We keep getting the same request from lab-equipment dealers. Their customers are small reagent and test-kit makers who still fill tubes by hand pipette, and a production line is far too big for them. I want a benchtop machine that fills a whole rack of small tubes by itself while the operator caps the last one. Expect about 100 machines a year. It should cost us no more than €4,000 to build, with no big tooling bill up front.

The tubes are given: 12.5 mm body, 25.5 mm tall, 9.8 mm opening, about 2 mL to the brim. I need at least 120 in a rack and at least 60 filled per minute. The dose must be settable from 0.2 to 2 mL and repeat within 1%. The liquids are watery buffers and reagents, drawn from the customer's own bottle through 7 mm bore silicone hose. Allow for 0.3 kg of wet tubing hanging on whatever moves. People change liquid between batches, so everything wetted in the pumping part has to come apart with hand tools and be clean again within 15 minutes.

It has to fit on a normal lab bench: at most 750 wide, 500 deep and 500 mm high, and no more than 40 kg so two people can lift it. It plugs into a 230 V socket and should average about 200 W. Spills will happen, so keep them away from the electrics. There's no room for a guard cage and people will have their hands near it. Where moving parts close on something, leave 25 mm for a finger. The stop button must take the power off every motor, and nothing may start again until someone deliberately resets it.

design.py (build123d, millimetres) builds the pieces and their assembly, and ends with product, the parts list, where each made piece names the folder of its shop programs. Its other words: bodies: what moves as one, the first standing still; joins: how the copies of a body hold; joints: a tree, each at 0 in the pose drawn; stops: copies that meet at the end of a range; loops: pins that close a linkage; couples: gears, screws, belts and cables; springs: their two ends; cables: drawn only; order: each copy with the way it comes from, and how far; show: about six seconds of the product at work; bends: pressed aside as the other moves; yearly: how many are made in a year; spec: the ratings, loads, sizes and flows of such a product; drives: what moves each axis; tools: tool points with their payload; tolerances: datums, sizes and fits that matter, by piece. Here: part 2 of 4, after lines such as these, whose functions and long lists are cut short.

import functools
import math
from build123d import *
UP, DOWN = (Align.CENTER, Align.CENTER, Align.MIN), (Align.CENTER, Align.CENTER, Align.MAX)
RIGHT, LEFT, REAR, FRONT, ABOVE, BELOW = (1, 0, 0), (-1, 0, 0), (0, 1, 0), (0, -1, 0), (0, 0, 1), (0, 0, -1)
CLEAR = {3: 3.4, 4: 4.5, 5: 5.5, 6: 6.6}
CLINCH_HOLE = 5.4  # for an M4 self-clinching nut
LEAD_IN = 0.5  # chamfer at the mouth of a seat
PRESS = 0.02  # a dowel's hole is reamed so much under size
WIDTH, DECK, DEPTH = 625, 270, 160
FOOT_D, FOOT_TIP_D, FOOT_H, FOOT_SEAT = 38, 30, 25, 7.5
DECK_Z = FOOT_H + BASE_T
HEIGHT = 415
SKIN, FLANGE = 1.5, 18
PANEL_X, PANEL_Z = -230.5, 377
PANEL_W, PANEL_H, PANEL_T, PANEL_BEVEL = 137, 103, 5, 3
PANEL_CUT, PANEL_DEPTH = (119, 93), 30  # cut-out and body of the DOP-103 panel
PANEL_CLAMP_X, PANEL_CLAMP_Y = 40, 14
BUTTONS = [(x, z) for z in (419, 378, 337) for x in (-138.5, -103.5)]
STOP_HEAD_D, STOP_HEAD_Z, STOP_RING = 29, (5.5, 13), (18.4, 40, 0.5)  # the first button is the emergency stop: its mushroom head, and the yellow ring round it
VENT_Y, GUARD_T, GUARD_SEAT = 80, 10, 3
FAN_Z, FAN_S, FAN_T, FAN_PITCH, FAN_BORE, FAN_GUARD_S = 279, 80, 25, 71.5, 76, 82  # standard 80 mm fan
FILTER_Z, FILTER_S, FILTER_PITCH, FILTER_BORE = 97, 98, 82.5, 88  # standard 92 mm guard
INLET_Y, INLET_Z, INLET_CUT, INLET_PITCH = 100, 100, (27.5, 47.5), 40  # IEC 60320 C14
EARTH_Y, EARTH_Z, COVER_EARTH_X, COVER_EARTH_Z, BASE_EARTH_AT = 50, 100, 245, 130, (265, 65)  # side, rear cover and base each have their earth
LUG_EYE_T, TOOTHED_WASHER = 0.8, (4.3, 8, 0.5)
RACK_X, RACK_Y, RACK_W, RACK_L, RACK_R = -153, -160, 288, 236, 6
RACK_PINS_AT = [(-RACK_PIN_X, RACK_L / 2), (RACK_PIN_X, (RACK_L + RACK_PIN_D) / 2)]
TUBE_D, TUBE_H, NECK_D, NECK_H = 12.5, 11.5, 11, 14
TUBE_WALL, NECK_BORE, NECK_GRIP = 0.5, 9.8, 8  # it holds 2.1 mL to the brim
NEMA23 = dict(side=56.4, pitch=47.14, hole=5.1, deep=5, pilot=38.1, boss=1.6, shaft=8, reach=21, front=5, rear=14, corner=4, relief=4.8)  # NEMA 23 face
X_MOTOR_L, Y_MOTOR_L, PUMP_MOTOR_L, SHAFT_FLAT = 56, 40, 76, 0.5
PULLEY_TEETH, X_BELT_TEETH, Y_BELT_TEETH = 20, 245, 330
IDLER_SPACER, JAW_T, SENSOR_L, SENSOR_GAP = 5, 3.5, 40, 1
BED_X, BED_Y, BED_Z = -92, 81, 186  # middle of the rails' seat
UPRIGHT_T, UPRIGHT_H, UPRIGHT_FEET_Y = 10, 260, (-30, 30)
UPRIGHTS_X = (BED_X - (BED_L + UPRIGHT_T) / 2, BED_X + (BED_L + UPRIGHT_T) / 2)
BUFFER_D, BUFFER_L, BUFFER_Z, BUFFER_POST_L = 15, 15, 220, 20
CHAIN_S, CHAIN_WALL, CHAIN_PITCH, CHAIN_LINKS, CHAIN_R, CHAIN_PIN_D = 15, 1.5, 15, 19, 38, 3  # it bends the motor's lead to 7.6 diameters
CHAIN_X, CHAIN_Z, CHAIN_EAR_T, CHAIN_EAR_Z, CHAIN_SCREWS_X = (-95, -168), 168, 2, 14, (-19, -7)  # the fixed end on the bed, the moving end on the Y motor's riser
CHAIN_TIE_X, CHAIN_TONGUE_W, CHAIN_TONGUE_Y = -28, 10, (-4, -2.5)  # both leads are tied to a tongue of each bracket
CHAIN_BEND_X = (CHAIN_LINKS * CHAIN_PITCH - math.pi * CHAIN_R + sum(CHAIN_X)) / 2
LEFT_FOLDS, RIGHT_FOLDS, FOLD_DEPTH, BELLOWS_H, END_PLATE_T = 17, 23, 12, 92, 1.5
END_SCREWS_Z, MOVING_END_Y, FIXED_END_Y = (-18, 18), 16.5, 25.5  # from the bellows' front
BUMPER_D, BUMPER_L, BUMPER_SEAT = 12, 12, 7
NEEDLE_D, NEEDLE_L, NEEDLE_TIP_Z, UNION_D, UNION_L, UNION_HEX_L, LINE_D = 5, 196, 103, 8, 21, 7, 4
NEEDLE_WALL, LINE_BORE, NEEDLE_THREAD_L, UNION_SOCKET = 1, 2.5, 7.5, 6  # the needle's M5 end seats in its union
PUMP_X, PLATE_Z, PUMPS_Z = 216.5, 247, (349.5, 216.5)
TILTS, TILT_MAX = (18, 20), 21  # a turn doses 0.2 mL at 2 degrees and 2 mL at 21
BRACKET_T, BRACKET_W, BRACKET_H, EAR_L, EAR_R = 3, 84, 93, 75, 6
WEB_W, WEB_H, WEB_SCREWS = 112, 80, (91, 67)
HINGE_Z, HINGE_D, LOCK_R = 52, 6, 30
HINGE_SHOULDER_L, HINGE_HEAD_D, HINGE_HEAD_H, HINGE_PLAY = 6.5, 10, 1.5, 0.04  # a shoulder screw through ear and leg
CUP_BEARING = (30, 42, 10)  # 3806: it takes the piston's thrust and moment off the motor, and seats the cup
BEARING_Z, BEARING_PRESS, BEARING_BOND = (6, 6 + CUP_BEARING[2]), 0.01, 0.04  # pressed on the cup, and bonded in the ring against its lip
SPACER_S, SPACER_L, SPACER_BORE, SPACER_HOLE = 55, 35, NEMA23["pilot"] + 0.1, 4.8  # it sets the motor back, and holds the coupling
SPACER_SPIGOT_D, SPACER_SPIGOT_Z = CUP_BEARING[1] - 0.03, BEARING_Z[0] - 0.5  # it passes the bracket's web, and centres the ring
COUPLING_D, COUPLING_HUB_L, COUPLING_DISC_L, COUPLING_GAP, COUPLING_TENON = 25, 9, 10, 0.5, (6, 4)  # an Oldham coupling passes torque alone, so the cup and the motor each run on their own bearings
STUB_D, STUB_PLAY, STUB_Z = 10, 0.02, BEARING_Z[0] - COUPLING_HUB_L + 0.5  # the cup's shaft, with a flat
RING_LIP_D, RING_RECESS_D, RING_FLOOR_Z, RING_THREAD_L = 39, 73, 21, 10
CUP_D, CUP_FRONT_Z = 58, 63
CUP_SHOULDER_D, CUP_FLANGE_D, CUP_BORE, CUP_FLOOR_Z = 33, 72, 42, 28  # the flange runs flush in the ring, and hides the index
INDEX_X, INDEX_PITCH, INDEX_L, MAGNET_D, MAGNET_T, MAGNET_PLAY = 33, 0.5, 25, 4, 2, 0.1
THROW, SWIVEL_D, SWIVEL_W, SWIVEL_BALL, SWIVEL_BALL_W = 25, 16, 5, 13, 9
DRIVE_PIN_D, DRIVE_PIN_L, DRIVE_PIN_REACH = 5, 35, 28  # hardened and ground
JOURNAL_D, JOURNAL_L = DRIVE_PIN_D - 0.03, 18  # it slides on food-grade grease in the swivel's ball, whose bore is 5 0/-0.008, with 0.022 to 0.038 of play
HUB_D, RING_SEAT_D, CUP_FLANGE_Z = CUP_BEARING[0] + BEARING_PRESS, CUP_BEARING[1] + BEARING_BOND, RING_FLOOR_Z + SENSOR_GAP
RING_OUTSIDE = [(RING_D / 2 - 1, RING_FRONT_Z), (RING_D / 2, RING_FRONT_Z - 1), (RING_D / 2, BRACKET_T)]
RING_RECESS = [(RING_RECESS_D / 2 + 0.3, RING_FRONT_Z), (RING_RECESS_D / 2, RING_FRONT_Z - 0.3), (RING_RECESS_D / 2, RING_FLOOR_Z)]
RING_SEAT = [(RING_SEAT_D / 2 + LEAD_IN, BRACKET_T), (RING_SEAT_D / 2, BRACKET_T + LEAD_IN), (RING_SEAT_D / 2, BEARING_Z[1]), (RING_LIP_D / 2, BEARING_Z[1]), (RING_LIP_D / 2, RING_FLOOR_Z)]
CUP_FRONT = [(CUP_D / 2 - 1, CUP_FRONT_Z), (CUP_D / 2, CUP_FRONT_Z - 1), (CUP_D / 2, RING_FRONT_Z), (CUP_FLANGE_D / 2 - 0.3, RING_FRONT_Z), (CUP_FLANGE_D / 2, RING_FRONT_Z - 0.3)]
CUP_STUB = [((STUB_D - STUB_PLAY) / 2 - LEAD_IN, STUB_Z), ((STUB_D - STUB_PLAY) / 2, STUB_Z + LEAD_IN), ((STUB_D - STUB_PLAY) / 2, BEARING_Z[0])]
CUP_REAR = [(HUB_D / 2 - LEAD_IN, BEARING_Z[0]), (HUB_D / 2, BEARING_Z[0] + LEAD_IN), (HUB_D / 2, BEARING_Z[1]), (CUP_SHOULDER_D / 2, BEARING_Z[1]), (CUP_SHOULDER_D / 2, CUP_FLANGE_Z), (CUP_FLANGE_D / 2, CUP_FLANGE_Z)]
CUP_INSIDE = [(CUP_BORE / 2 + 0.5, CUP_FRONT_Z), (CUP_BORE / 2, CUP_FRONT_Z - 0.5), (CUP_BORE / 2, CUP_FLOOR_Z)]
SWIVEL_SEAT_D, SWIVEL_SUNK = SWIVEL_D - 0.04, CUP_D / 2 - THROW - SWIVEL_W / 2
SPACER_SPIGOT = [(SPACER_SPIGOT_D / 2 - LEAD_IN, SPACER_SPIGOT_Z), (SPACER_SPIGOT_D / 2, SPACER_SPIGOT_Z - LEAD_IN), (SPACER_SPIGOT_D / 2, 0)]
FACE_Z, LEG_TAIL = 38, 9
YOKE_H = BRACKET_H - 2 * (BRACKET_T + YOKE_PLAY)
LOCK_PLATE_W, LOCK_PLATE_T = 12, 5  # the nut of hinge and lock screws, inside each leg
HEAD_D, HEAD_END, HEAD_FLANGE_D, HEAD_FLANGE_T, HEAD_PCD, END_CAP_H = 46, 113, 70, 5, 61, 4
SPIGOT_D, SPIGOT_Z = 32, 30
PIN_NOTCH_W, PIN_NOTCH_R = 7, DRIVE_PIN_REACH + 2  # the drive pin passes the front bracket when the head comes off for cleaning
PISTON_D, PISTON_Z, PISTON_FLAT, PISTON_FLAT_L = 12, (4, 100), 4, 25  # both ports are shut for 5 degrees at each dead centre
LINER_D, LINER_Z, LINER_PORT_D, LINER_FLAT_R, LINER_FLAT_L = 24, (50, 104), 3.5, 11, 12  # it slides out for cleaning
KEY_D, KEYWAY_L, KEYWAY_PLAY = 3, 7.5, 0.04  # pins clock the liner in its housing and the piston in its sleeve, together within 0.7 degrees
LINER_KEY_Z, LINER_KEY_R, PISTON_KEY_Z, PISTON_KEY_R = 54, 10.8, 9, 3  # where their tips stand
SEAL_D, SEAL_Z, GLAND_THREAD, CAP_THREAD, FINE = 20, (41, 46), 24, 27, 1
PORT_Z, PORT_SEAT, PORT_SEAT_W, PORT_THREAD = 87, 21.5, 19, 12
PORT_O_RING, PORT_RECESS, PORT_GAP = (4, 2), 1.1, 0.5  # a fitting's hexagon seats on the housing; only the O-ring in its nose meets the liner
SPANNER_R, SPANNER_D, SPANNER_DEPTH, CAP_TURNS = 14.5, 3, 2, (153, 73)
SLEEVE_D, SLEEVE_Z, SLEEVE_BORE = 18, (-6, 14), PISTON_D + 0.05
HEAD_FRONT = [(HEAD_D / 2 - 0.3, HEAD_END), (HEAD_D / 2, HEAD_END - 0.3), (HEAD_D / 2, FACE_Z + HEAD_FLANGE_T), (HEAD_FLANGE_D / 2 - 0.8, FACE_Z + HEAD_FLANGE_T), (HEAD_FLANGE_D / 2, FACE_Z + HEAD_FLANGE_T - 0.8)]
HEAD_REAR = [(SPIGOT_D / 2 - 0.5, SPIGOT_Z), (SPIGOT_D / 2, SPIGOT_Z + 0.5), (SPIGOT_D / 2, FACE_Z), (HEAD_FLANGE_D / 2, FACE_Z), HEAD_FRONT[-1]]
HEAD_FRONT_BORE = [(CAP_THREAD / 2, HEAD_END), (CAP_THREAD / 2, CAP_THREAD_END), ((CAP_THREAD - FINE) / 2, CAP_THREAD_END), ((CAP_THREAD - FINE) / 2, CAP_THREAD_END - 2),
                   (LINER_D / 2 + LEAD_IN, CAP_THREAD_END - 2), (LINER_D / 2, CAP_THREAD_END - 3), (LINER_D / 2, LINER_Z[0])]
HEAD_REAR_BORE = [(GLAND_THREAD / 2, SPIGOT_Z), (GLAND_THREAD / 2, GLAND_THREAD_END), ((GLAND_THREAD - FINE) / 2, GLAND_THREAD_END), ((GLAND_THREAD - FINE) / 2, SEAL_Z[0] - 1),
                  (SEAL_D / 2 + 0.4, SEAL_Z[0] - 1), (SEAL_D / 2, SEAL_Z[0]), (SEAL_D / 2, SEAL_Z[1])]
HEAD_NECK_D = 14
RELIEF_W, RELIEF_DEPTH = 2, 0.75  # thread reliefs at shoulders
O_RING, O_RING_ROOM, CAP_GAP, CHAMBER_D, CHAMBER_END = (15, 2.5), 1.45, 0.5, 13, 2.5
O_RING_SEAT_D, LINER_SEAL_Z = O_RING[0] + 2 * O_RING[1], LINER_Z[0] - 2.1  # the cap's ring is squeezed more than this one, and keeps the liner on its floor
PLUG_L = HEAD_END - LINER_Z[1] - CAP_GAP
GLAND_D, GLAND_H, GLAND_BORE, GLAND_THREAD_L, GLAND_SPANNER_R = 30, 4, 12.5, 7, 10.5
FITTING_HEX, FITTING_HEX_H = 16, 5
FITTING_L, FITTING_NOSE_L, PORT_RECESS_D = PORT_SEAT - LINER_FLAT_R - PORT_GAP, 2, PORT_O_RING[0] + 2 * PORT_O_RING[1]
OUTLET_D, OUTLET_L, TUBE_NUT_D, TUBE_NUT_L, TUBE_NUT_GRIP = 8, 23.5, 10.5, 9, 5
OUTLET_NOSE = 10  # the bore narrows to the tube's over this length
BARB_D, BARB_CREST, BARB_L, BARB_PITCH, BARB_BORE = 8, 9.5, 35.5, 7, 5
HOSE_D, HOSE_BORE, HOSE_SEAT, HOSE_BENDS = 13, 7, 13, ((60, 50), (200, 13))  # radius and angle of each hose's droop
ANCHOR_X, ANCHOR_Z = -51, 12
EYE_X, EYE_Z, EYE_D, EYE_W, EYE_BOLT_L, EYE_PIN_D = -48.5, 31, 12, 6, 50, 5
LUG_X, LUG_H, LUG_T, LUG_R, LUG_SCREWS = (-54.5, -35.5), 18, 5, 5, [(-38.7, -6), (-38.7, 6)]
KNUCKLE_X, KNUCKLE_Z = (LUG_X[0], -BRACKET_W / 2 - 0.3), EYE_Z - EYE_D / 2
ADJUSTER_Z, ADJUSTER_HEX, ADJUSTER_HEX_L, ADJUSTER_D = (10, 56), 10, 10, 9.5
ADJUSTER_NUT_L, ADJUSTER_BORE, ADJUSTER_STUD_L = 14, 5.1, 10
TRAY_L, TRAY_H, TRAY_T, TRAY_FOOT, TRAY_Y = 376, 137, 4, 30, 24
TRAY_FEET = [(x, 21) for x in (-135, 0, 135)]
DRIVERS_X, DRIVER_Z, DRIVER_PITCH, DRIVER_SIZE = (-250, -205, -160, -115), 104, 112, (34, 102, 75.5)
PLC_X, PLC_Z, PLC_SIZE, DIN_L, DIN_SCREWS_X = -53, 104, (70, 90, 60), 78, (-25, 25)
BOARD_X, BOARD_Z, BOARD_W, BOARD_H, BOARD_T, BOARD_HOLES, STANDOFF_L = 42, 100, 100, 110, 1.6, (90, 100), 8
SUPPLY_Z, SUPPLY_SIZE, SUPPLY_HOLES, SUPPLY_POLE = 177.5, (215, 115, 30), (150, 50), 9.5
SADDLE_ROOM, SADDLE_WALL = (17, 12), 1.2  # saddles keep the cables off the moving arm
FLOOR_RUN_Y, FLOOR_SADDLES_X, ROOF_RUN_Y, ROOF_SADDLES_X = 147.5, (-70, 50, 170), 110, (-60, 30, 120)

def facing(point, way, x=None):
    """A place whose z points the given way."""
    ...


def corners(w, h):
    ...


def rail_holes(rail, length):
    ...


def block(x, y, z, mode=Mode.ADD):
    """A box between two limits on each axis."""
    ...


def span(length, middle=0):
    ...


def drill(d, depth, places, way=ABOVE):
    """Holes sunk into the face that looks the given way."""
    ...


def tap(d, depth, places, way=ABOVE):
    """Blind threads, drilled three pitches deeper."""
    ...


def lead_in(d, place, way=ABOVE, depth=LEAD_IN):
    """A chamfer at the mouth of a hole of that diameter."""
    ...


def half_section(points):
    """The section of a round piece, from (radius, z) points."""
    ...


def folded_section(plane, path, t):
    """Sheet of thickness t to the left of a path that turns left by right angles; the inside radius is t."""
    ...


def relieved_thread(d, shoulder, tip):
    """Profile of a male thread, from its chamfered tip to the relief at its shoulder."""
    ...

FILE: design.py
# ---- Pump
def make_rear_bracket():
    half = BRACKET_H / 2
    with BuildPart() as bracket:
        extrude(folded_section(Plane.YZ, [(-half, EAR_L), (-half, 0), (half, 0), (half, EAR_L)], BRACKET_T), amount=BRACKET_W / 2, both=True)
        fillet(bracket.edges().filter_by(Axis.Y).group_by(Axis.Z)[-1], EAR_R)
        with BuildSketch():
            RectangleRounded(WEB_W, WEB_H, EAR_R)
        extrude(amount=BRACKET_T)
        with BuildSketch(Plane.XZ):  # the lock screws' slots, whose ends limit the tilt
            with Locations((0, HINGE_Z)):
                with PolarLocations(0, 2):
                    SlotArc(Edge.make_circle(LOCK_R, start_angle=-TILT_MAX, end_angle=0), CLEAR[4])
                Circle(HINGE_D / 2)
        extrude(amount=half, both=True, mode=Mode.SUBTRACT)
        drill(CUP_BEARING[1] + 0.3, BRACKET_T, [(0, 0)], BELOW)
        drill(CLEAR[4], BRACKET_T, corners(NEMA23["pitch"], NEMA23["pitch"]), BELOW)
        drill(CLEAR[5], BRACKET_T, corners(*WEB_SCREWS) + [(INDEX_X, 0)], BELOW)
        drill(5, BRACKET_T, [(ANCHOR_X, 0)], BELOW)
    return bracket.part


HEAD_HOLES = corners(HEAD_PCD / math.sqrt(2), HEAD_PCD / math.sqrt(2))


def make_front_bracket():
    half = YOKE_H / 2
    with BuildPart() as bracket:
        extrude(folded_section(Plane.YZ, [(half, -LEG_TAIL), (half, FACE_Z), (-half, FACE_Z), (-half, -LEG_TAIL)], BRACKET_T), amount=BRACKET_W / 2, both=True)
        fillet(bracket.edges().filter_by(Axis.Y).group_by(Axis.Z)[0], EAR_R)
        drill(HINGE_D, YOKE_H, [(0, half, 0)], REAR)
        drill(CLEAR[4], YOKE_H, [(s * LOCK_R, half, 0) for s in (-1, 1)], REAR)
        with BuildSketch(Plane.XY.offset(FACE_Z)):
            Circle(SPIGOT_D / 2 + 0.1)
            SlotOverall(PIN_NOTCH_R, PIN_NOTCH_W, align=(Align.MIN, Align.CENTER))
        extrude(amount=-BRACKET_T, mode=Mode.SUBTRACT)
        drill(3, BRACKET_T, [(x, y, FACE_Z) for x, y in HEAD_HOLES + LUG_SCREWS])
    return bracket.part


def make_lock_plate():
    with BuildPart() as plate:
        with BuildSketch():
            SlotCenterToCenter(2 * LOCK_R, LOCK_PLATE_W)
        extrude(amount=LOCK_PLATE_T)
        drill(5, LOCK_PLATE_T, [(0, 0)], BELOW)
        drill(4, LOCK_PLATE_T, [(s * LOCK_R, 0) for s in (-1, 1)], BELOW)
    return plate.part


def make_motor_ring():
    """The housing of the cup's bearing, and the nut of the motor's screws."""
    with BuildPart() as ring:
        revolve(half_section(RING_OUTSIDE + RING_SEAT + RING_RECESS[::-1]))
        tap(4, RING_THREAD_L, [(x, y, BRACKET_T) for x, y in corners(NEMA23["pitch"], NEMA23["pitch"])], BELOW)
        drill(5, RING_FLOOR_Z, [(INDEX_X, 0, RING_FLOOR_Z)])
    return ring.part


def make_motor_spacer():
    with BuildPart() as spacer:
        Box(SPACER_S, SPACER_S, SPACER_L, align=DOWN)
        revolve(half_section([(0, SPACER_SPIGOT_Z), *SPACER_SPIGOT, (0, 0)]))
        Hole(SPACER_BORE / 2)
        lead_in(SPACER_BORE, (0, 0, -SPACER_L), BELOW)
        drill(SPACER_HOLE, SPACER_L, corners(NEMA23["pitch"], NEMA23["pitch"]))
    return spacer.part


def make_drive_cup():
    with BuildPart() as cup:
        revolve(half_section([(0, STUB_Z), *CUP_STUB, *CUP_REAR, *CUP_FRONT[::-1], *CUP_INSIDE, (0, CUP_FLOOR_Z)]))
        block((-STUB_D, SHAFT_FLAT - STUB_D / 2), span(STUB_D), (STUB_Z, BEARING_Z[0] - 0.5), Mode.SUBTRACT)
        drill(SWIVEL_SEAT_D, SWIVEL_SUNK + SWIVEL_W, [(CUP_D / 2, 0, HINGE_Z)], RIGHT)
        drill(SWIVEL_BALL + 1, CUP_D / 4, [(CUP_D / 2, 0, HINGE_Z)], RIGHT)
        lead_in(SWIVEL_SEAT_D, (CUP_D / 2, 0, HINGE_Z), RIGHT, SWIVEL_SUNK)
        drill(MAGNET_D + MAGNET_PLAY, MAGNET_T, [(INDEX_X, 0, CUP_FLANGE_Z)], BELOW)
    return cup.part


def make_head_housing():
    neck = [(O_RING_SEAT_D / 2, LINER_Z[0]), (O_RING_SEAT_D / 2, LINER_SEAL_Z), (HEAD_NECK_D / 2, LINER_SEAL_Z), (HEAD_NECK_D / 2, SEAL_Z[1])]
    with BuildPart() as housing:
        revolve(half_section(HEAD_REAR + HEAD_FRONT[::-1] + HEAD_FRONT_BORE + neck + HEAD_REAR_BORE[::-1]))
        for way in (LEFT, RIGHT):
            block((way[0] * PORT_SEAT, way[0] * HEAD_D / 2), span(HEAD_D), span(PORT_SEAT_W, PORT_Z), Mode.SUBTRACT)
            drill(PORT_THREAD, HEAD_D / 2, [(way[0] * HEAD_D / 2, 0, PORT_Z)], way)
        drill(CLEAR[3], HEAD_FLANGE_T, [(x, y, FACE_Z) for x, y in HEAD_HOLES], BELOW)
        drill(KEY_D - PRESS, HEAD_D / 2, [(0, -HEAD_D / 2, LINER_KEY_Z)], FRONT)
    return housing.part


END_CAP_FRONT = [(HEAD_D / 2 - 1, END_CAP_H), (HEAD_D / 2, END_CAP_H - 1)]
END_CAP_REAR = [*relieved_thread(CAP_THREAD, 0, -PLUG_L), (HEAD_D / 2 - 0.3, 0), (HEAD_D / 2, 0.3), END_CAP_FRONT[-1]]


def make_head_cap():
    with BuildPart() as cap:
        revolve(half_section([(0, -PLUG_L), *END_CAP_REAR, *END_CAP_FRONT[::-1], (0, END_CAP_H)]))
        drill(O_RING_SEAT_D, O_RING_ROOM, [(0, 0, -PLUG_L)], BELOW)
        drill(CHAMBER_D, PLUG_L - CHAMBER_END, [(0, 0, -PLUG_L)], BELOW)
        drill(SPANNER_D, SPANNER_DEPTH, [(s * SPANNER_R, 0, END_CAP_H) for s in (-1, 1)])
    return cap.part


GLAND_NOSE = SEAL_Z[0] - SPIGOT_Z
GLAND_OUTSIDE = [(SEAL_D / 2 - 0.6, GLAND_NOSE), (SEAL_D / 2 - 0.2, GLAND_NOSE - 0.4), (SEAL_D / 2 - 0.2, GLAND_THREAD_L), *relieved_thread(GLAND_THREAD, 0, GLAND_THREAD_L), (GLAND_D / 2, 0), (GLAND_D / 2, -GLAND_H)]


def make_gland_nut():
    with BuildPart() as nut:
        revolve(half_section([(GLAND_BORE / 2, GLAND_NOSE), *GLAND_OUTSIDE, (GLAND_BORE / 2, -GLAND_H)]))
        drill(SPANNER_D, SPANNER_DEPTH, [(s * GLAND_SPANNER_R, 0, -GLAND_H) for s in (-1, 1)], BELOW)
    return nut.part


def make_piston_sleeve():
    with BuildPart() as sleeve:
        with Locations((0, 0, SLEEVE_Z[0])):
            Cylinder(SLEEVE_D / 2, SLEEVE_Z[1] - SLEEVE_Z[0], align=UP)
        chamfer(sleeve.edges().group_by(Axis.Z)[-1], 0.5)
        drill(SLEEVE_BORE, SLEEVE_Z[1] - PISTON_Z[0], [(0, 0, SLEEVE_Z[1])])
        lead_in(SLEEVE_BORE, (0, 0, SLEEVE_Z[1]))
        drill(DRIVE_PIN_D - PRESS, SLEEVE_D, [(SLEEVE_D / 2, 0, 0)], RIGHT)
        drill(KEY_D - PRESS, SLEEVE_D / 2, [(-SLEEVE_D / 2, 0, PISTON_KEY_Z)], LEFT)
    return sleeve.part


def make_drive_pin():
    with BuildPart() as pin:
        Cylinder(JOURNAL_D / 2, JOURNAL_L, align=UP)
        with Locations((0, 0, JOURNAL_L)):
            Cylinder(DRIVE_PIN_D / 2, DRIVE_PIN_L - JOURNAL_L, align=UP)
        ends = pin.edges().group_by(Axis.Z)
        chamfer(ends[0] + ends[-1], LEAD_IN)
    return pin.part


FITTING_THREAD_L = FITTING_L - FITTING_NOSE_L
FITTING_SHANK = [(PORT_THREAD / 2 - RELIEF_DEPTH, -FITTING_L), *relieved_thread(PORT_THREAD, 0, -FITTING_THREAD_L)]
OUTLET_STEM = [(OUTLET_D / 2 - 0.6, OUTLET_L), (OUTLET_D / 2, OUTLET_L - 0.6), (OUTLET_D / 2, FITTING_HEX_H)]
BARB_STEM = [p for k in range(3) for p in ((BARB_D / 2, BARB_L - k * BARB_PITCH), (BARB_CREST / 2, BARB_L - k * BARB_PITCH - 4.5), (BARB_CREST / 2, BARB_L - k * BARB_PITCH - 5), (BARB_D / 2, BARB_L - k * BARB_PITCH - 5))] + [(BARB_D / 2, FITTING_HEX_H)]


def port_fitting(stem, bore, step):
    """The stem's bore meets the port's at z = step."""
    with BuildPart() as fitting:
        with BuildSketch():
            RegularPolygon(FITTING_HEX / 2, 6, major_radius=False)
        extrude(amount=FITTING_HEX_H)
        revolve(half_section([(0, -FITTING_L), *FITTING_SHANK, *stem[::-1], (0, stem[0][1])]))
        drill(bore, stem[0][1] - step, [(0, 0, stem[0][1])])
        drill(LINER_PORT_D, FITTING_L + step, [(0, 0, -FITTING_L)], BELOW)
        drill(PORT_RECESS_D, PORT_RECESS, [(0, 0, -FITTING_L)], BELOW)
    return fitting.part


def make_outlet_fitting():
    return port_fitting(OUTLET_STEM, LINE_BORE, OUTLET_L - OUTLET_NOSE)


def make_inlet_barb():
    return port_fitting(BARB_STEM, BARB_BORE, FITTING_HEX_H)


def make_adjuster_lug():
    with BuildPart() as lug:
        block(LUG_X, span(LUG_H), (FACE_Z, FACE_Z + LUG_T))
        block(KNUCKLE_X, span(LUG_H), (KNUCKLE_Z, FACE_Z))
        levels = lug.edges().filter_by(Axis.Y).group_by(Axis.Z)
        fillet([*levels[0], levels[-1].sort_by(Axis.X)[0]], LUG_R)
        block(LUG_X, span(EYE_W + 0.2), (0, FACE_Z), Mode.SUBTRACT)
        drill(EYE_PIN_D - PRESS, LUG_H, [(EYE_X, LUG_H / 2, EYE_Z)], REAR)
        drill(CLEAR[3], LUG_T, [(x, y, FACE_Z + LUG_T) for x, y in LUG_SCREWS])
    return lug.part


def make_adjuster_sleeve():
    start, end = ADJUSTER_Z
    with BuildPart() as sleeve:
        with Locations((0, 0, start)):
            Cylinder(ADJUSTER_D / 2, end - start, align=UP)
        with BuildSketch(Plane.XY.offset(end)):
            RegularPolygon(ADJUSTER_HEX / 2, 6, major_radius=False)
        extrude(amount=-ADJUSTER_HEX_L)
        drill(5, ADJUSTER_NUT_L, [(0, 0, end)])
        drill(ADJUSTER_BORE, end - start - ADJUSTER_NUT_L, [(0, 0, start)], BELOW)
        drill(6, ADJUSTER_STUD_L, [(0, 0, start)], BELOW)
    return sleeve.part


# ---- Electrical plate and board
DRIVER_HOLES = [(x, DRIVER_Z + s * DRIVER_PITCH / 2) for x in DRIVERS_X for s in (-1, 1)]
DIN_HOLES = [(PLC_X + x, PLC_Z) for x in DIN_SCREWS_X]
STANDOFF_HOLES = [(BOARD_X + x, BOARD_Z + z) for x, z in corners(*BOARD_HOLES)]


def make_electrical_plate():
    with BuildPart() as plate:
        extrude(folded_section(Plane.YZ, [(0, TRAY_H), (0, 0), (TRAY_FOOT, 0)], TRAY_T), amount=TRAY_L / 2, both=True)
        drill(CLEAR[4], TRAY_T, TRAY_FEET, BELOW)
        drill(4, TRAY_T, [(x - BED_X, 0, z - DECK_Z) for x, z in DRIVER_HOLES + DIN_HOLES], FRONT)
        drill(3, TRAY_T, [(x - BED_X, 0, z - DECK_Z) for x, z in STANDOFF_HOLES], FRONT)
    return plate.part


def make_relay_board():
    with BuildPart() as board:
        Box(BOARD_W, BOARD_H, BOARD_T, align=UP)
        drill(3.2, BOARD_T, corners(*BOARD_HOLES), BELOW)
    return board.part


# ---- Bought: standard fasteners
@functools.cache
def make_screw(standard, d, length):
    key = {"ISO4762": {3: 2.5, 4: 3, 5: 4, 6: 5}, "ISO4026": {3: 1.5, 4: 2, 5: 2.5}}.get(standard, {3: 2, 4: 2.5, 5: 3})[d]
    r, tip = d / 2, [(0, -length), (0.38 * d, -length), (d / 2, 0.12 * d - length)]
    head, top = {"ISO4762": ([(r, 0), (r * 1.5 + 0.5, 0), (r * 1.5 + 0.5, 0.9 * d), (r * 1.5 + 0.2, d)], d),
                 "ISO7380": ([(r, 0), (0.95 * d, 0), (0.95 * d, 0.1 * d), (0.86 * d, 0.24 * d), (0.65 * d, 0.43 * d), (0.4 * d, 0.55 * d)], 0.55 * d),
                 "ISO10642": ([(r, -0.62 * d), (1.12 * d, 0)], 0), "ISO4026": ([(r, 0)], 0)}[standard]
    with BuildPart() as screw:
        revolve(half_section([*tip, *head, (0, top)]))
        with BuildSketch(Plane.XY.offset(top)):
            RegularPolygon(key / 2, 6, major_radius=False)
        extrude(amount=-0.4 * d, mode=Mode.SUBTRACT)
    return screw.part


@functools.cache
def make_nut(d, across, height):
    with BuildPart() as nut:
        with BuildSketch():
            RegularPolygon(across / 2, 6, major_radius=False)
            Circle(d / 2, mode=Mode.SUBTRACT)
        extrude(amount=height)
    return nut.part


@functools.cache
def make_ring(bore, d, height):
    """A washer, spacer or bush."""
    with BuildPart() as ring:
        Cylinder(d / 2, height, align=UP)
        Hole(bore / 2)
    return ring.part


@functools.cache
def make_dowel(d, length):
    with BuildPart() as dowel:
        Cylinder(d / 2, length, align=UP)
        chamfer(dowel.edges().filter_by(GeomType.CIRCLE), 0.1 * d)
    return dowel.part


@functools.cache
def make_clinch_nut():
    with BuildPart() as nut:
        Cylinder(7.9 / 2, 2, align=UP)
        Cylinder(CLINCH_HOLE / 2, 0.9, align=DOWN)
        Hole(2)
    return nut.part


def make_standoff(d, across, length, deep):
    """A hexagon with a stud of twice its thread's size, and a tapped hole."""
    with BuildPart() as standoff:
        with BuildSketch():
            RegularPolygon(across / 2, 6, major_radius=False)
        extrude(amount=length)
        Cylinder(d / 2, 2 * d, align=DOWN)
        drill(d, deep, [(0, 0, length)])
    return standoff.part


def make_hinge_screw():
    """The end of its shoulder lies at z = 0."""
    r, top = (HINGE_D - HINGE_PLAY) / 2, HINGE_SHOULDER_L + HINGE_HEAD_H
    thread = [(0, -LOCK_PLATE_T), (2, -LOCK_PLATE_T), (2.5, 0.5 - LOCK_PLATE_T), (2.5, 0)]
    head = [(HINGE_HEAD_D / 2, HINGE_SHOULDER_L), (HINGE_HEAD_D / 2, top - 0.3), (HINGE_HEAD_D / 2 - 0.3, top), (0, top)]
    with BuildPart() as screw:
        revolve(half_section([*thread, (r - 0.15, 0), (r, 0.3), (r, HINGE_SHOULDER_L), *head]))
        with BuildSketch(Plane.XY.offset(top)):
            RegularPolygon(1.5, 6, major_radius=False)
        extrude(amount=-2.5, mode=Mode.SUBTRACT)
    return screw.part


def make_foot():
    with BuildPart() as foot:
        Cone(FOOT_TIP_D / 2, FOOT_D / 2, FOOT_H, align=DOWN)
        fillet(foot.edges().group_by(Axis.Z)[0], 2.3)
        Hole(2.2)
        drill(11, FOOT_H - FOOT_SEAT, [(0, 0, -FOOT_H)], BELOW)
    return foot.part


def make_buffer():
    with BuildPart() as buffer:
        Cylinder(BUFFER_D / 2, BUFFER_L, align=UP)
        Cylinder(2, 10, align=DOWN)
    return buffer.part


def make_bumper():
    with BuildPart() as bumper:
        add(make_ring(5.2, BUMPER_D, BUMPER_L))
        drill(8.7, BUMPER_L - BUMPER_SEAT, [(0, 0, BUMPER_L)])
    return bumper.part


# ---- Bought: motors, rails and belts
def motor_slab(size, top, thickness, relieved=True):
    with BuildPart() as slab:
        block(span(size["side"]), span(size["side"]), (top - thickness, top))
        chamfer(slab.edges().filter_by(Axis.Z), size["corner"])
        if size["relief"] and relieved:  # room for the screws' heads
            with BuildSketch(Plane.XY.offset(top)):
                with PolarLocations(size["pitch"] / math.sqrt(2) + 10, 4, start_angle=45):
                    SlotCenterToCenter(20, 2 * size["relief"])
            extrude(amount=-thickness, mode=Mode.SUBTRACT)
    return slab.part


def motor_outlet(size, length):
    """Where the leads leave."""
    return 0, -size["side"] / 2 - 2, 0.6 * size["rear"] - length


def make_motor_caps(size, length):
    with BuildPart() as caps:
        add(motor_slab(size, 0, size["front"], relieved=False))
        add(motor_slab(size, size["rear"] - length, size["rear"]))
        Cylinder(size["pilot"] / 2, size["boss"], align=UP)
        chamfer(caps.edges().group_by(Axis.Z)[-1], LEAD_IN)
        drill(size["shaft"] + 0.1, size["boss"] + size["front"] - 1, [(0, 0, size["boss"])])
        drill(size["hole"], size["deep"], corners(size["pitch"], size["pitch"]))
        with Locations(motor_outlet(size, length)):
            Box(8, 3, 5, align=(Align.CENTER, Align.MIN, Align.CENTER))
    return caps.part


def make_motor_stator(size, length):
    return motor_slab(size, -size["front"], length - size["front"] - size["rear"])


def make_motor_shaft(size):
    r = size["shaft"] / 2
    with BuildPart() as shaft:
        revolve(half_section([(0, 1.2 - size["front"]), (r, 1.2 - size["front"]), (r, size["reach"] - 0.4), (r - 0.4, size["reach"]), (0, size["reach"])]))
        block((-r, r), (r - SHAFT_FLAT, r), (size["reach"] - 15, size["reach"]), Mode.SUBTRACT)
    return shaft.part


def rail_section(size, play=0):
    w, n, h = size["w"] / 2 + play, size["waist"] / 2 + play, size["h"]
    half = [(w, 0), (w, 0.45 * h), (n, 0.58 * h), (n, 0.68 * h), (w, 0.8 * h), (w, h + play)]
    with BuildSketch(Plane.YZ) as section:
        Polygon(*half, *[(-y, z) for y, z in half[::-1]], align=None)
    return section.sketch


def make_rail(size, length):
    with BuildPart() as rail:
        extrude(rail_section(size), amount=length / 2, both=True)
        holes = [(x, 0, size["h"]) for x in rail_holes(size, length)]
        drill(size["hole"], size["h"], holes)
        drill(size["head"], size["sink"], holes)
    return rail.part

def make_rail_block(size):
    with BuildPart() as runner:
        block(span(size["steel_l"]), span(size["block_w"]), (size["gap"], size["top"]))
        block(span(size["block_l"]), span(size["block_w"] - 1), (size["gap"], size["top"] - 0.5))  # end caps and wipers
        extrude(rail_section(size, 0.05), amount=size["block_l"], both=True, mode=Mode.SUBTRACT)
        drill(size["thread"], size["deep"], [(x, y, size["top"]) for x, y in corners(*size["holes"])])
    return runner.part


def pitch_radius(belt):
    return PULLEY_TEETH * belt["pitch"] / (2 * math.pi)


def tooth_form(belt, play=0):
    """A belt's tooth: along the belt from its middle, and depth under the land."""
    return [(-belt["root"] - play, 0), (-belt["tip"] - play, belt["tooth"] + play), (belt["tip"] + play, belt["tooth"] + play), (belt["root"] + play, 0)]


def make_belt(belt, teeth):
    """An endless belt round two pulleys, at the origin and along +x."""
    r, centres = pitch_radius(belt), (teeth - PULLEY_TEETH) * belt["pitch"] / 2

    def point(s, inset):
        side, s = divmod(s, centres + math.pi * r)
        turn = max(s - centres, 0) / r
        x, y = min(s, centres) + (r - inset) * math.sin(turn), (r - inset) * math.cos(turn)
        return (centres - x, -y) if side else (x, y)

    inside = [point((k + 0.5) * belt["pitch"] + u, belt["land"] + depth) for k in range(teeth) for u, depth in tooth_form(belt)]
    with BuildSketch() as back:
        with Locations((centres / 2, 0)):
            SlotCenterToCenter(centres, 2 * (r + belt["back"]))
    with BuildPart() as loop:
        extrude(Face(back.wire(), [Wire.make_polygon(inside)]).translate((0, 0, -belt["w"] / 2)), amount=belt["w"], dir=ABOVE)
    return loop.part


def toothed_disc(belt, z):
    with BuildSketch(Plane.XY.offset(z)) as disc:
        Circle(pitch_radius(belt) - belt["land"])
        with PolarLocations(pitch_radius(belt) - belt["land"], PULLEY_TEETH):
            Polygon(*[(0.06 - depth, u) for u, depth in tooth_form(belt, 0.06)[::3]][::-1], *[(-depth, u) for u, depth in tooth_form(belt, 0.06)[1:3]], align=None, mode=Mode.SUBTRACT)
    return disc.sketch


def pulley_middle(belt):
    return belt["hub_l"] + belt["flange_t"] + belt["face"] / 2


def grub_point(belt, way, r):
    """A point on the axis of a pulley's set screw."""
    return way[0] * r, way[1] * r, belt["grub_z"]


def make_pulley(belt, bore):
    with BuildPart() as pulley:
        Cylinder(belt["hub_d"] / 2, belt["hub_l"], align=UP)
        with Locations((0, 0, belt["hub_l"]), (0, 0, pulley_middle(belt) + belt["face"] / 2)):
            Cylinder(belt["flange_d"] / 2, belt["flange_t"], align=UP)
        extrude(toothed_disc(belt, pulley_middle(belt) - belt["face"] / 2), amount=belt["face"])
        Hole(bore / 2 + 0.005)
        for way in belt["grubs"]:
            drill(belt["grub"], belt["hub_d"] / 2, [grub_point(belt, way, belt["hub_d"] / 2)], way)
    return pulley.part


def make_idler_wheel(belt):
    with BuildPart() as wheel:
        Cylinder(belt["flange_d"] / 2, belt["idler_w"] - 0.4)
        Cylinder(belt["flange_d"] / 2, belt["face"], mode=Mode.SUBTRACT)
        extrude(toothed_disc(belt, -belt["face"] / 2), amount=belt["face"])
        Hole(3.8)
        Cylinder(4.55, belt["face"] - 0.9, mode=Mode.SUBTRACT)
    return wheel.part


def make_idler_races(belt):
    with BuildPart() as races:
        Cylinder(3.75, belt["idler_w"])
        Cylinder(4.5, belt["face"] - 1)
        Hole(2.52)
    return races.part


def make_belt_jaw(belt, length, height, holes):
    """A toothed clamp plate; its teeth lie at z = 0 and run along y."""
    count = int(length / 2 // belt["pitch"])
    with BuildPart() as jaw:
        Box(length, height, JAW_T, align=UP)
        with BuildSketch(Plane.XZ):
            with GridLocations(belt["pitch"], 1, 2 * count + 1, 1):
                Polygon(*tooth_form(belt, 0.03)[::-1], align=None)
        extrude(amount=height, both=True, mode=Mode.SUBTRACT)
        drill(3.2, JAW_T, corners(*holes), BELOW)
    return jaw.part


def make_bellows(start, end, folds):
    with BuildPart() as bellows:
        crests = [((end - start) * k / (2 * folds), (FOLD_DEPTH - 1.5) * (1 - k % 2)) for k in range(2 * folds + 1)]
        with BuildSketch():
            Polygon(*crests, *[(x, y + 1.5) for x, y in crests[::-1]], align=None)
        extrude(amount=BELLOWS_H / 2, both=True)
    return bellows.part


def make_bellows_end(screws_y):
    with BuildPart() as end:
        block((0, END_PLATE_T), (0, FOLD_DEPTH + 1), span(BELLOWS_H))
        block((0, END_PLATE_T), (0, screws_y + 3.5), span(48))
        drill(CLEAR[3], END_PLATE_T, [(0, screws_y, z) for z in END_SCREWS_Z], LEFT)
    return end.part


def make_sensor(d, length):
    """A threaded sensor; its face lies at z = 0 and looks along +z."""
    with BuildPart() as sensor:
        Cylinder(d / 2, length, align=DOWN)
        chamfer(sensor.edges().filter_by(GeomType.CIRCLE), 0.4)
    return sensor.part


def make_drag_chain():
    """Its links bend in the XY plane, from the fixed end at the origin."""
    bend, end = CHAIN_BEND_X - CHAIN_X[0], CHAIN_X[1] - CHAIN_X[0]
    with BuildLine() as path:
        Line((0, 0), (bend, 0))
        JernArc((bend, 0), (1, 0), CHAIN_R, 180)
        Line((bend, 2 * CHAIN_R), (end, 2 * CHAIN_R))
    pins = [path.wire() @ (k / CHAIN_LINKS) for k in range(CHAIN_LINKS + 1)]
    links = [Location(Plane(origin=(a + b) / 2, x_dir=b - a)) for a, b in zip(pins, pins[1:])]
    with BuildPart() as chain:
        with BuildSketch(Plane.XY.offset(-CHAIN_S / 2), Plane.XY.offset(CHAIN_S / 2 - CHAIN_WALL)):
            with Locations(*links):
                Rectangle(CHAIN_PITCH, CHAIN_S - 2)
            with Locations(*pins):
                Circle(CHAIN_S / 2)
                Circle(CHAIN_PIN_D / 2, mode=Mode.SUBTRACT)
        extrude(amount=CHAIN_WALL)
        with Locations(*links):
            with GridLocations(1, CHAIN_S - 2 - CHAIN_WALL, 1, 2):
                Box(6, CHAIN_WALL, CHAIN_S)
    return chain.part


def make_chain_bracket():
    half, back = CHAIN_S / 2, CHAIN_SCREWS_X[0] - 5
    with BuildPart() as bracket:
        block((back, 4), span(CHAIN_S + 2 * CHAIN_WALL), span(CHAIN_S + 2 * CHAIN_EAR_T))
        block((back, 4), span(CHAIN_S + 0.2), span(CHAIN_S), Mode.SUBTRACT)
        block((-half - 1, 4), span(2 * CHAIN_S), span(CHAIN_S), Mode.SUBTRACT)
        block((back, CHAIN_SCREWS_X[1] + 5), (half, CHAIN_EAR_Z + 4), (half, half + CHAIN_EAR_T))
        block((back, back + 3), CHAIN_TONGUE_Y, span(CHAIN_S))
        block((CHAIN_TIE_X - 4, back), CHAIN_TONGUE_Y, span(CHAIN_TONGUE_W))
        with Locations((0, 0, half), (0, 0, -half)):
            Cylinder(CHAIN_PIN_D / 2, 2 * CHAIN_WALL)
        drill(CLEAR[3], CHAIN_EAR_T, [(x, CHAIN_EAR_Z, half + CHAIN_EAR_T) for x in CHAIN_SCREWS_X])
    return bracket.part


def make_chain_tie():
    low, high = CHAIN_TONGUE_Y[0], -CHAIN_TONGUE_Y[1]
    with BuildPart() as tie:
        with BuildSketch(Plane.YZ.offset(CHAIN_TIE_X)):
            with Locations(((low + high) / 2, 0)):
                RectangleRounded(high - low + 2, CHAIN_TONGUE_W + 2, 1)
                Rectangle(high - low, CHAIN_TONGUE_W, mode=Mode.SUBTRACT)
            with Locations((low - 2, 0)):
                Rectangle(3, 4)
        extrude(amount=1.25, both=True)
    return tie.part


# ---- Bought: the pump's ceramic pair, bearing, seals and joints
def make_liner():
    with BuildPart() as liner:
        with Locations((0, 0, LINER_Z[0])):
            Cylinder(LINER_D / 2 - 0.02, LINER_Z[1] - LINER_Z[0], align=UP)
        chamfer(liner.edges().filter_by(GeomType.CIRCLE), LEAD_IN)
        drill(PISTON_D + 0.004, LINER_Z[1], [(0, 0, LINER_Z[1])])  # lapped to its piston
        lead_in(PISTON_D + 0.004, (0, 0, LINER_Z[0]), BELOW)
        drill(LINER_PORT_D, LINER_D, [(LINER_D / 2, 0, PORT_Z)], RIGHT)
        for s in (-1, 1):
            block((s * LINER_FLAT_R, s * LINER_D), span(LINER_D), span(LINER_FLAT_L, PORT_Z), Mode.SUBTRACT)  # the ports' O-rings seal here
        block(span(KEY_D + KEYWAY_PLAY), (-LINER_D, 0.3 - LINER_KEY_R), (LINER_Z[0], LINER_Z[0] + KEYWAY_L), Mode.SUBTRACT)
    return liner.part


def make_piston():
    r = PISTON_D / 2
    with BuildPart() as piston:
        with Locations((0, 0, PISTON_Z[0])):
            Cylinder(r, PISTON_Z[1] - PISTON_Z[0], align=UP)
        chamfer(piston.edges().filter_by(GeomType.CIRCLE), LEAD_IN)
        block((-r, r), (-r, PISTON_FLAT - r), (PISTON_Z[1] - PISTON_FLAT_L, PISTON_Z[1]), Mode.SUBTRACT)  # opens inlet and outlet in turn
        block((-r, 0.3 - PISTON_KEY_R), span(KEY_D + KEYWAY_PLAY), (PISTON_Z[0], PISTON_Z[0] + KEYWAY_L), Mode.SUBTRACT)  # square to the flat
    return piston.part


def make_lip_seal():
    r, h = PISTON_D / 2, SEAL_Z[1] - SEAL_Z[0]
    with BuildPart() as seal:
        revolve(half_section([(r + 0.2, 0), (SEAL_D / 2, 0), (SEAL_D / 2, h), (SEAL_D / 2 - 1, h), (SEAL_D / 2 - 1.3, 2), (r + 1.3, 2), (r + 1, h - 0.5), (r, h - 0.5), (r, h - 2)]))
    return seal.part


def make_o_ring(bore, cord):
    with BuildPart() as ring:
        Torus((bore + cord) / 2, cord / 2)
    return ring.part


def make_magnet():
    with BuildPart() as magnet:
        Cylinder(MAGNET_D / 2, MAGNET_T, align=UP)
        chamfer(magnet.edges().filter_by(GeomType.CIRCLE), 0.2)
    return magnet.part


BEARING_RING_T = 1.75


def make_bearing_inner():
    bore, _, width = CUP_BEARING
    with BuildPart() as ring:
        add(make_ring(bore, bore + 2 * BEARING_RING_T, width))
        chamfer(ring.edges().filter_by(GeomType.CIRCLE).group_by(SortBy.RADIUS)[0], 0.3)
    return ring.part


def make_bearing_outer():
    """The outer ring, with its balls and seals."""
    bore, d, width = CUP_BEARING
    with BuildPart() as ring:
        add(make_ring(bore + 2 * BEARING_RING_T + 0.1, d, width))
        chamfer(ring.edges().filter_by(GeomType.CIRCLE).group_by(SortBy.RADIUS)[-1], 0.3)
        drill(d - 2 * BEARING_RING_T, 0.4, [(0, 0, width)])
        drill(d - 2 * BEARING_RING_T, 0.4, [(0, 0, 0)], BELOW)
    return ring.part


def make_coupling_hub(bore, turn):
    """Its tenon stands on z = 0, and its set screw comes from -x."""
    w, h = COUPLING_TENON
    with BuildPart() as hub:
        Box(w, COUPLING_D, h, align=UP, rotation=(0, 0, turn))
        Cylinder(COUPLING_D / 2, h, align=UP, mode=Mode.INTERSECT)
        Cylinder(COUPLING_D / 2, COUPLING_HUB_L, align=DOWN)
        drill(bore + 0.01, COUPLING_HUB_L + h, [(0, 0, h)])
        drill(5, COUPLING_D / 2, [(-COUPLING_D / 2, 0, -COUPLING_HUB_L / 2)], LEFT)
    return hub.part


def make_coupling_disc():
    w, depth = COUPLING_TENON
    with BuildPart() as disc:
        Cylinder(COUPLING_D / 2, COUPLING_DISC_L)
        block(span(w), span(COUPLING_D), (-COUPLING_DISC_L / 2, depth - COUPLING_DISC_L / 2), Mode.SUBTRACT)
        block(span(COUPLING_D), span(w), (COUPLING_DISC_L / 2 - depth, COUPLING_DISC_L / 2), Mode.SUBTRACT)
    return disc.part


def make_swivel_race():
    with BuildPart() as race:
        Cylinder(SWIVEL_D / 2, SWIVEL_W)
        Sphere(SWIVEL_BALL / 2 + 0.02, mode=Mode.SUBTRACT)
    return race.part


def make_swivel_ball():
    with BuildPart() as ball:
        Sphere(SWIVEL_BALL / 2)
        Cylinder(SWIVEL_BALL, SWIVEL_BALL_W, mode=Mode.INTERSECT)
        Hole(DRIVE_PIN_D / 2)
    return ball.part


def make_joint_socket():
    foot = BRACKET_T - ANCHOR_Z
    with BuildPart() as socket:
        with BuildSketch(Plane.XY.offset(foot)):
            RegularPolygon(5, 6, major_radius=False)
        extrude(amount=2 - foot)
        with Locations((0, 0, foot)):
            Cylinder(2.5, 6, align=DOWN)
        Sphere(4.03, mode=Mode.SUBTRACT)
    return socket.part


def make_joint_stud():
    seat = ADJUSTER_Z[0]
    with BuildPart() as stud:
        Sphere(4)
        revolve(half_section([(0, 0), (2, 0), (2, seat - 3), (4, seat - 3), (4, seat), (3, seat), (3, seat + 8), (0, seat + 8)]))
    return stud.part


def make_eye_bolt():
    with BuildPart() as bolt:
        Cylinder(EYE_D / 2, EYE_W, rotation=(90, 0, 0))
        Cylinder(2.5, EYE_BOLT_L, align=DOWN)
        drill(EYE_PIN_D + 0.05, EYE_W, [(0, EYE_W / 2, 0)], REAR)
    return bolt.part


def make_tube_nut():
    with BuildPart() as nut:
        with BuildSketch():
            RegularPolygon(TUBE_NUT_D / 2, 12, major_radius=False)
        extrude(amount=TUBE_NUT_L - 2.5)
        with Locations((0, 0, TUBE_NUT_L - 2.5)):
            Cone(TUBE_NUT_D / 2 - 0.2, LINE_D / 2 + 1.5, 2.5, align=UP)
        Hole(LINE_D / 2)
        drill(OUTLET_D, TUBE_NUT_GRIP, [(0, 0)], BELOW)
    return nut.part


def make_needle_union():
    with BuildPart() as union:
        Cylinder(UNION_D / 2 - 0.05, UNION_L, align=UP)
        chamfer(union.edges().group_by(Axis.Z)[-1], 0.5)
        with BuildSketch():
            RegularPolygon(UNION_D / 2, 6, major_radius=False)
        extrude(amount=UNION_HEX_L)
        drill(LINE_BORE, UNION_L, [(0, 0, UNION_L)])
        drill(LINE_D, UNION_L - UNION_HEX_L - 2, [(0, 0, UNION_L)])
        drill(NEEDLE_D, UNION_SOCKET, [(0, 0, 0)], BELOW)
    return union.part


def make_tube_tie():
    with BuildPart() as tie:
        with BuildSketch():
            SlotCenterToCenter(LINE_D, LINE_D + 2)
            with Locations((0, LINE_D / 2 + 2)):
                Rectangle(4, 3)
            SlotCenterToCenter(LINE_D, LINE_D, mode=Mode.SUBTRACT)
        extrude(amount=1.25, both=True)
    return tie.part


def make_tube():
    with BuildPart() as tube:
        Cylinder(TUBE_D / 2, TUBE_H, align=UP)
        Cylinder(NECK_BORE / 2, TUBE_H + NECK_GRIP, align=UP)
        drill(NECK_BORE - 2 * TUBE_WALL, TUBE_H + NECK_GRIP - TUBE_WALL, [(0, 0, TUBE_H + NECK_GRIP)])
        drill(TUBE_D - 2 * TUBE_WALL, TUBE_H - 2 * TUBE_WALL, [(0, 0, TUBE_H - TUBE_WALL)])
    return tube.part


def make_supply_hose(radius, angle):
    """It sits on the barb, and droops toward -x."""
    with BuildPart() as hose:
        with BuildLine(Plane.XZ):
            Line((0, HOSE_SEAT), (0, BARB_L))
            JernArc((0, BARB_L), (0, 1), radius, angle)
        with BuildSketch(Plane.XY.offset(HOSE_SEAT)):
            Circle(HOSE_D / 2)
            Circle(HOSE_BORE / 2, mode=Mode.SUBTRACT)
        sweep()
    return hose.part


# ---- Bought: electrical units
OVERLAY = (PANEL_W - 16, PANEL_H - 8)
SCREEN = (99, 57)
PANEL_BODY = (PANEL_CUT[0] - 1, PANEL_CUT[1] - 1)
PANEL_SOCKETS = [(x, -25, -PANEL_DEPTH - 6) for x in (20, -20)]  # 24 V and RS-485


def make_touch_panel():
    with BuildPart() as panel:
        Box(PANEL_W, PANEL_H, PANEL_T, align=UP)
        chamfer(panel.edges().filter_by(Axis.Y).group_by(Axis.Z)[-1], PANEL_BEVEL)
        chamfer(panel.edges().filter_by(Axis.X).group_by(Axis.Z)[-1], 0.5)
        fillet(panel.edges().filter_by(Axis.Z), 1)
        block(span(OVERLAY[0]), span(OVERLAY[1]), (PANEL_T - 1, PANEL_T), Mode.SUBTRACT)
        Box(*PANEL_BODY, PANEL_DEPTH, align=DOWN)
        with Locations(*[(x, y, -PANEL_CLAMP_Y) for x, y in corners(2 * PANEL_CLAMP_X, PANEL_BODY[1])]):
            Box(8, 6, 4, mode=Mode.SUBTRACT)
        with Locations(*PANEL_SOCKETS):
            Box(20, 10, 6, align=UP)
    return panel.part


def panel_layer(outside, inside=None):
    with BuildPart() as layer:
        block(span(outside[0]), span(outside[1]), (PANEL_T - 1, PANEL_T))
        if inside:
            block(span(inside[0]), span(inside[1]), (0, PANEL_T), Mode.SUBTRACT)
    return layer.part


def make_panel_overlay():
    return panel_layer(OVERLAY, SCREEN)


def make_panel_screen():
    return panel_layer(SCREEN)


def make_panel_clamp():
    with BuildPart() as clamp:
        block(span(10), (0, 10), span(8))
        block(span(7.8), (-2.8, 0), span(4))
        drill(4, 8, [(0, 5.5, 4)])
    return clamp.part


BUTTON_DEPTH = 33


def make_button_body():
    with BuildPart() as body:
        revolve(half_section([(0, -26), (7, -26), (7, -15), (8, -15), (8, 0), (9, 0), (9, 1.2), (8.2, 2), (7.2, 2), (7.2, 1.4), (6.1, 1.4), (6.1, -3.1), (0, -3.1)]))  # a sunk ring lies round the button
        with Locations(*[(x, 0, -BUTTON_DEPTH) for x in (-4, 0, 4)]):
            Box(0.5, 2.8, 7, align=UP)
    return body.part


def make_button():
    with BuildPart() as button:
        with Locations((0, 0, -0.5)):
            Cylinder(6.05, 2.8, align=UP)
        chamfer(button.edges().group_by(Axis.Z)[-1], 0.4)
    return button.part


def make_stop_head():
    r, (low, high) = STOP_HEAD_D / 2, STOP_HEAD_Z
    with BuildPart() as head:
        revolve(half_section([(0, -0.5), (6.05, -0.5), (6.05, low), (r, low), (r, high - 3), (r - 3, high), (0, high)]))
    return head.part


def make_fan_frame():
    with BuildPart() as frame:
        with BuildSketch(Plane.XY, Plane.XY.offset(FAN_T - 4)):
            RectangleRounded(FAN_S, FAN_S, 4)
        extrude(amount=4)
        Cylinder(FAN_S / 2 - 0.2, FAN_T, align=UP)
        Hole(FAN_BORE / 2 + 0.2)
        Cylinder(17.5, 3, align=UP)
        with PolarLocations(0, 2, start_angle=45, angular_range=180):
            Box(FAN_S - 2, 3, 3, align=UP)
        Cylinder(4, 12, align=UP)
        drill(4.3, FAN_T, corners(FAN_PITCH, FAN_PITCH), BELOW)
    return frame.part


def make_fan_rotor():
    with BuildPart() as rotor:
        with Locations((0, 0, 14)):
            Cylinder(17.5, 20)
            with PolarLocations(26, 7):
                Box(20, 18, 1, rotation=(40, 0, 0))
        drill(8.1, 12.05, [(0, 0)], BELOW)
    return rotor.part


def make_guard(side, pitch):
    """A louvred plastic guard with a filter mat."""
    with BuildPart() as guard:
        with BuildSketch():
            RectangleRounded(side, side, 2)
            with GridLocations(1, 7, 1, int(pitch // 7) - 1):
                Rectangle(pitch - 12, 4.5, mode=Mode.SUBTRACT)
        extrude(amount=GUARD_T)
        drill(CLEAR[4], GUARD_T, corners(pitch, pitch), BELOW)
        drill(8.4, GUARD_T - GUARD_SEAT, [(x, y, GUARD_T) for x, y in corners(pitch, pitch)])
    return guard.part


INLET_TABS = {"L": (-7, 14, -32), "N": (7, 14, -32), "PE": (0, -16, -32)}


def make_mains_inlet():
    with BuildPart() as inlet:
        Box(31, 51.5, 3, align=UP)
        with BuildSketch():
            SlotCenterToCenter(INLET_PITCH, 10)
        extrude(amount=3)
        with BuildSketch():
            RectangleRounded(INLET_CUT[0] - 0.4, INLET_CUT[1] - 0.4, 2)
        extrude(amount=-24)
        block(span(24), span(16, -13.5), (-14, 3), Mode.SUBTRACT)  # takes the cord's connector
        block(span(20), span(13, 14), (1, 3), Mode.SUBTRACT)
        block(span(20), span(6, 0.3), (3, 3.6))  # fuse drawer
        with Locations((-7, -15, -14), (7, -15, -14), (0, -11, -14)):
            Box(2, 4, 13, align=UP)
        with Locations(*INLET_TABS.values()):
            Box(0.8, 4.8, 8, align=UP)
        drill(CLEAR[3], 3, [(s * INLET_PITCH / 2, 0) for s in (-1, 1)], BELOW)
    return inlet.part


def make_mains_rocker():
    with BuildPart() as rocker:
        with BuildSketch(Plane.XZ.offset(-14)):
            Polygon((-9.8, 1), (9.8, 1), (9.8, 3.5), (0, 4), (-9.8, 6.5), align=None)
        extrude(amount=6.3, both=True)
    return rocker.part


LUG_WIRE = (18.3, 0, 2.5)  # where the wire enters a ring terminal


def make_ring_terminal():
    with BuildPart() as terminal:
        Cylinder(4.25, LUG_EYE_T, align=UP)
        block((0, 9), span(3), (0, LUG_EYE_T))
        with Locations(facing(LUG_WIRE, RIGHT)):
            Cylinder(2.45, 10.5, align=DOWN)
        Hole(2.15)
    return terminal.part


def make_saddle():
    """A self-adhesive saddle whose gate snaps shut; the cables run along x."""
    w, h = SADDLE_ROOM
    with BuildPart() as saddle:
        Box(w + 2 * SADDLE_WALL, w + 2 * SADDLE_WALL, SADDLE_WALL, align=UP)
        Box(5, w + 2 * SADDLE_WALL, h + 2 * SADDLE_WALL, align=UP)
        block(span(5), span(w), (SADDLE_WALL, SADDLE_WALL + h), Mode.SUBTRACT)
    return saddle.part


def supply_pole(k):
    return SUPPLY_SIZE[0] / 2 - 8, (k - 4) * SUPPLY_POLE, 16


def make_power_supply():
    length, w, h = SUPPLY_SIZE
    with BuildPart() as supply:
        Box(length, w, h, align=UP)
        block((length / 2 - 17, length / 2), span(w), (5, h), Mode.SUBTRACT)
        block((length / 2 - 15, length / 2 - 1), span(9 * SUPPLY_POLE + 1), (5, 14))
        with Locations(*[supply_pole(k) for k in range(9)]):
            Cylinder(3.2, 2, align=DOWN)
        drill(60, 2, [(-55, 0, h)])  # its own fan
        with Locations((35, 0, h)):
            with GridLocations(7, 1, 11, 1):
                Box(3, 80, 2, align=DOWN, mode=Mode.SUBTRACT)
        drill(4, 5, corners(*SUPPLY_HOLES), BELOW)
    return supply.part


DRIVER_TERMINALS = {"signal": (0, 28, DRIVER_SIZE[2] + 10), "power": (0, -12, DRIVER_SIZE[2] + 10), "motor": (0, -32, DRIVER_SIZE[2] + 10)}


def make_driver():
    w, h, depth = DRIVER_SIZE
    with BuildPart() as driver:
        Box(w, h, depth, align=UP)
        Box(w - 8, DRIVER_PITCH + 6, 3, align=UP)
        with Locations((w / 2, 0, depth / 2 + 2)):  # the heat sink's fins
            with Locations(*[(0, 0, 8 * k) for k in range(-3, 4)]):
                Box(14, h, 5, mode=Mode.SUBTRACT)
        with BuildSketch():
            with GridLocations(1, DRIVER_PITCH + 4, 1, 2):
                SlotCenterToCenter(4, CLEAR[4], rotation=90)
        extrude(amount=3, mode=Mode.SUBTRACT)
        for point, poles in zip(DRIVER_TERMINALS.values(), (6, 2, 4)):
            with Locations(point):
                Box(12, 5.08 * poles, 10, align=DOWN)
    return driver.part


DIN_W, DIN_H, DIN_CROWN = 35, 7.5, 27  # EN 60715 top-hat rail
PLC_BACK = 4
PLC_TERMINALS_Z = PLC_BACK + PLC_SIZE[2] + 8


def make_din_rail():
    half = [(DIN_CROWN / 2, 0), (DIN_CROWN / 2, DIN_H - 1), (DIN_W / 2, DIN_H - 1), (DIN_W / 2, DIN_H), (DIN_CROWN / 2 - 1, DIN_H), (DIN_CROWN / 2 - 1, 1)]
    with BuildPart() as rail:
        with BuildSketch(Plane.YZ):
            Polygon(*half, *[(-y, z) for y, z in half[::-1]], align=None)
        extrude(amount=DIN_L / 2, both=True)
        drill(CLEAR[4], 1, [(x, 0) for x in DIN_SCREWS_X], BELOW)
    return rail.part


def make_plc():
    w, h, depth = PLC_SIZE
    with BuildPart() as plc:
        block(span(w), span(h), (PLC_BACK, PLC_BACK + depth))
        block(span(w), span(DIN_W + 0.1), (DIN_H - 1, DIN_H), Mode.SUBTRACT)
        block(span(w), span(DIN_W - 1.2), (PLC_BACK, DIN_H), Mode.SUBTRACT)  # its sprung latch catches behind the rail
        with Locations(*[(0, y, PLC_TERMINALS_Z) for y in (-28, 28)]):
            Box(w - 8, 12, 8, align=DOWN)
    return plc.part


# ---- Places
def on_front(x, z, y=0):
    return facing((x, y, z), FRONT)


def on_tray(x, z, off=0):
    return facing((x, TRAY_Y + TRAY_T + off, z), REAR, LEFT)


def spot(place, *point):
    return tuple((place * Pos(*point)).position)


def way_of(place, way=ABOVE):
    return tuple(Vector(spot(place, *way)) - place.position)


FLIP = Rot(0, 180, 0)
RACK = Pos(RACK_X, RACK_Y, DECK_Z)
RACK_PINS = [RACK * Pos(x, y) for x, y in RACK_PINS_AT]
PANEL, PLATE = on_front(PANEL_X, PANEL_Z), on_front(PUMP_X, PLATE_Z)
PANEL_CLAMPS = [PANEL * Rot(0, 0, turn) * Pos(s * PANEL_CLAMP_X, PANEL_BODY[1] / 2, -PANEL_CLAMP_Y) for turn in (0, 180) for s in (-1, 1)]
BUTTON_PLACES = [on_front(x, z) for x, z in BUTTONS]
FAN_GUARD, FILTER_GUARD = facing((WIDTH / 2, VENT_Y, FAN_Z), RIGHT), facing((-WIDTH / 2, VENT_Y, FILTER_Z), LEFT)
FAN = FAN_GUARD * Pos(0, 0, -SKIN) * FLIP
INLET, EARTH = facing((WIDTH / 2, INLET_Y, INLET_Z), RIGHT), facing((WIDTH / 2, EARTH_Y, EARTH_Z), LEFT)
COVER_EARTH, BASE_EARTH = on_front(COVER_EARTH_X, COVER_EARTH_Z, DEPTH), Pos(*BASE_EARTH_AT, DECK_Z)
# The inlet's earth lies under a nut of its own; over it lie the leads to supply, rear cover and base.
# Each nut bears on a toothed washer; the base's washer lies under its lug, and bites through the anodising.
EARTH_LUGS = [EARTH * Pos(0, 0, SKIN) * Rot(0, 0, 90), *[EARTH * Pos(0, 0, SKIN + TOOTHED_WASHER[2] + 3.2 + LUG_EYE_T * k) * Rot(0, 0, turn) for k, turn in enumerate((-90, 0, 180), 1)],
              COVER_EARTH * Pos(0, 0, SKIN) * Rot(0, 0, 90), BASE_EARTH * Pos(0, 0, TOOTHED_WASHER[2]) * Rot(0, 0, -90)]
EARTH_WASHERS = [EARTH_LUGS[k] * Pos(0, 0, LUG_EYE_T) for k in (0, 3, 4)]
SADDLES = {"Base plate-1": [Pos(x, FLOOR_RUN_Y, DECK_Z) for x in FLOOR_SADDLES_X],
           "Cabinet front-1": [facing((x, ROOF_RUN_Y, DECK_Z + HEIGHT - SKIN), BELOW) for x in ROOF_SADDLES_X]}
SUPPLY = facing((UPRIGHTS_X[1] + UPRIGHT_T / 2, BED_Y, SUPPLY_Z), RIGHT, BELOW)
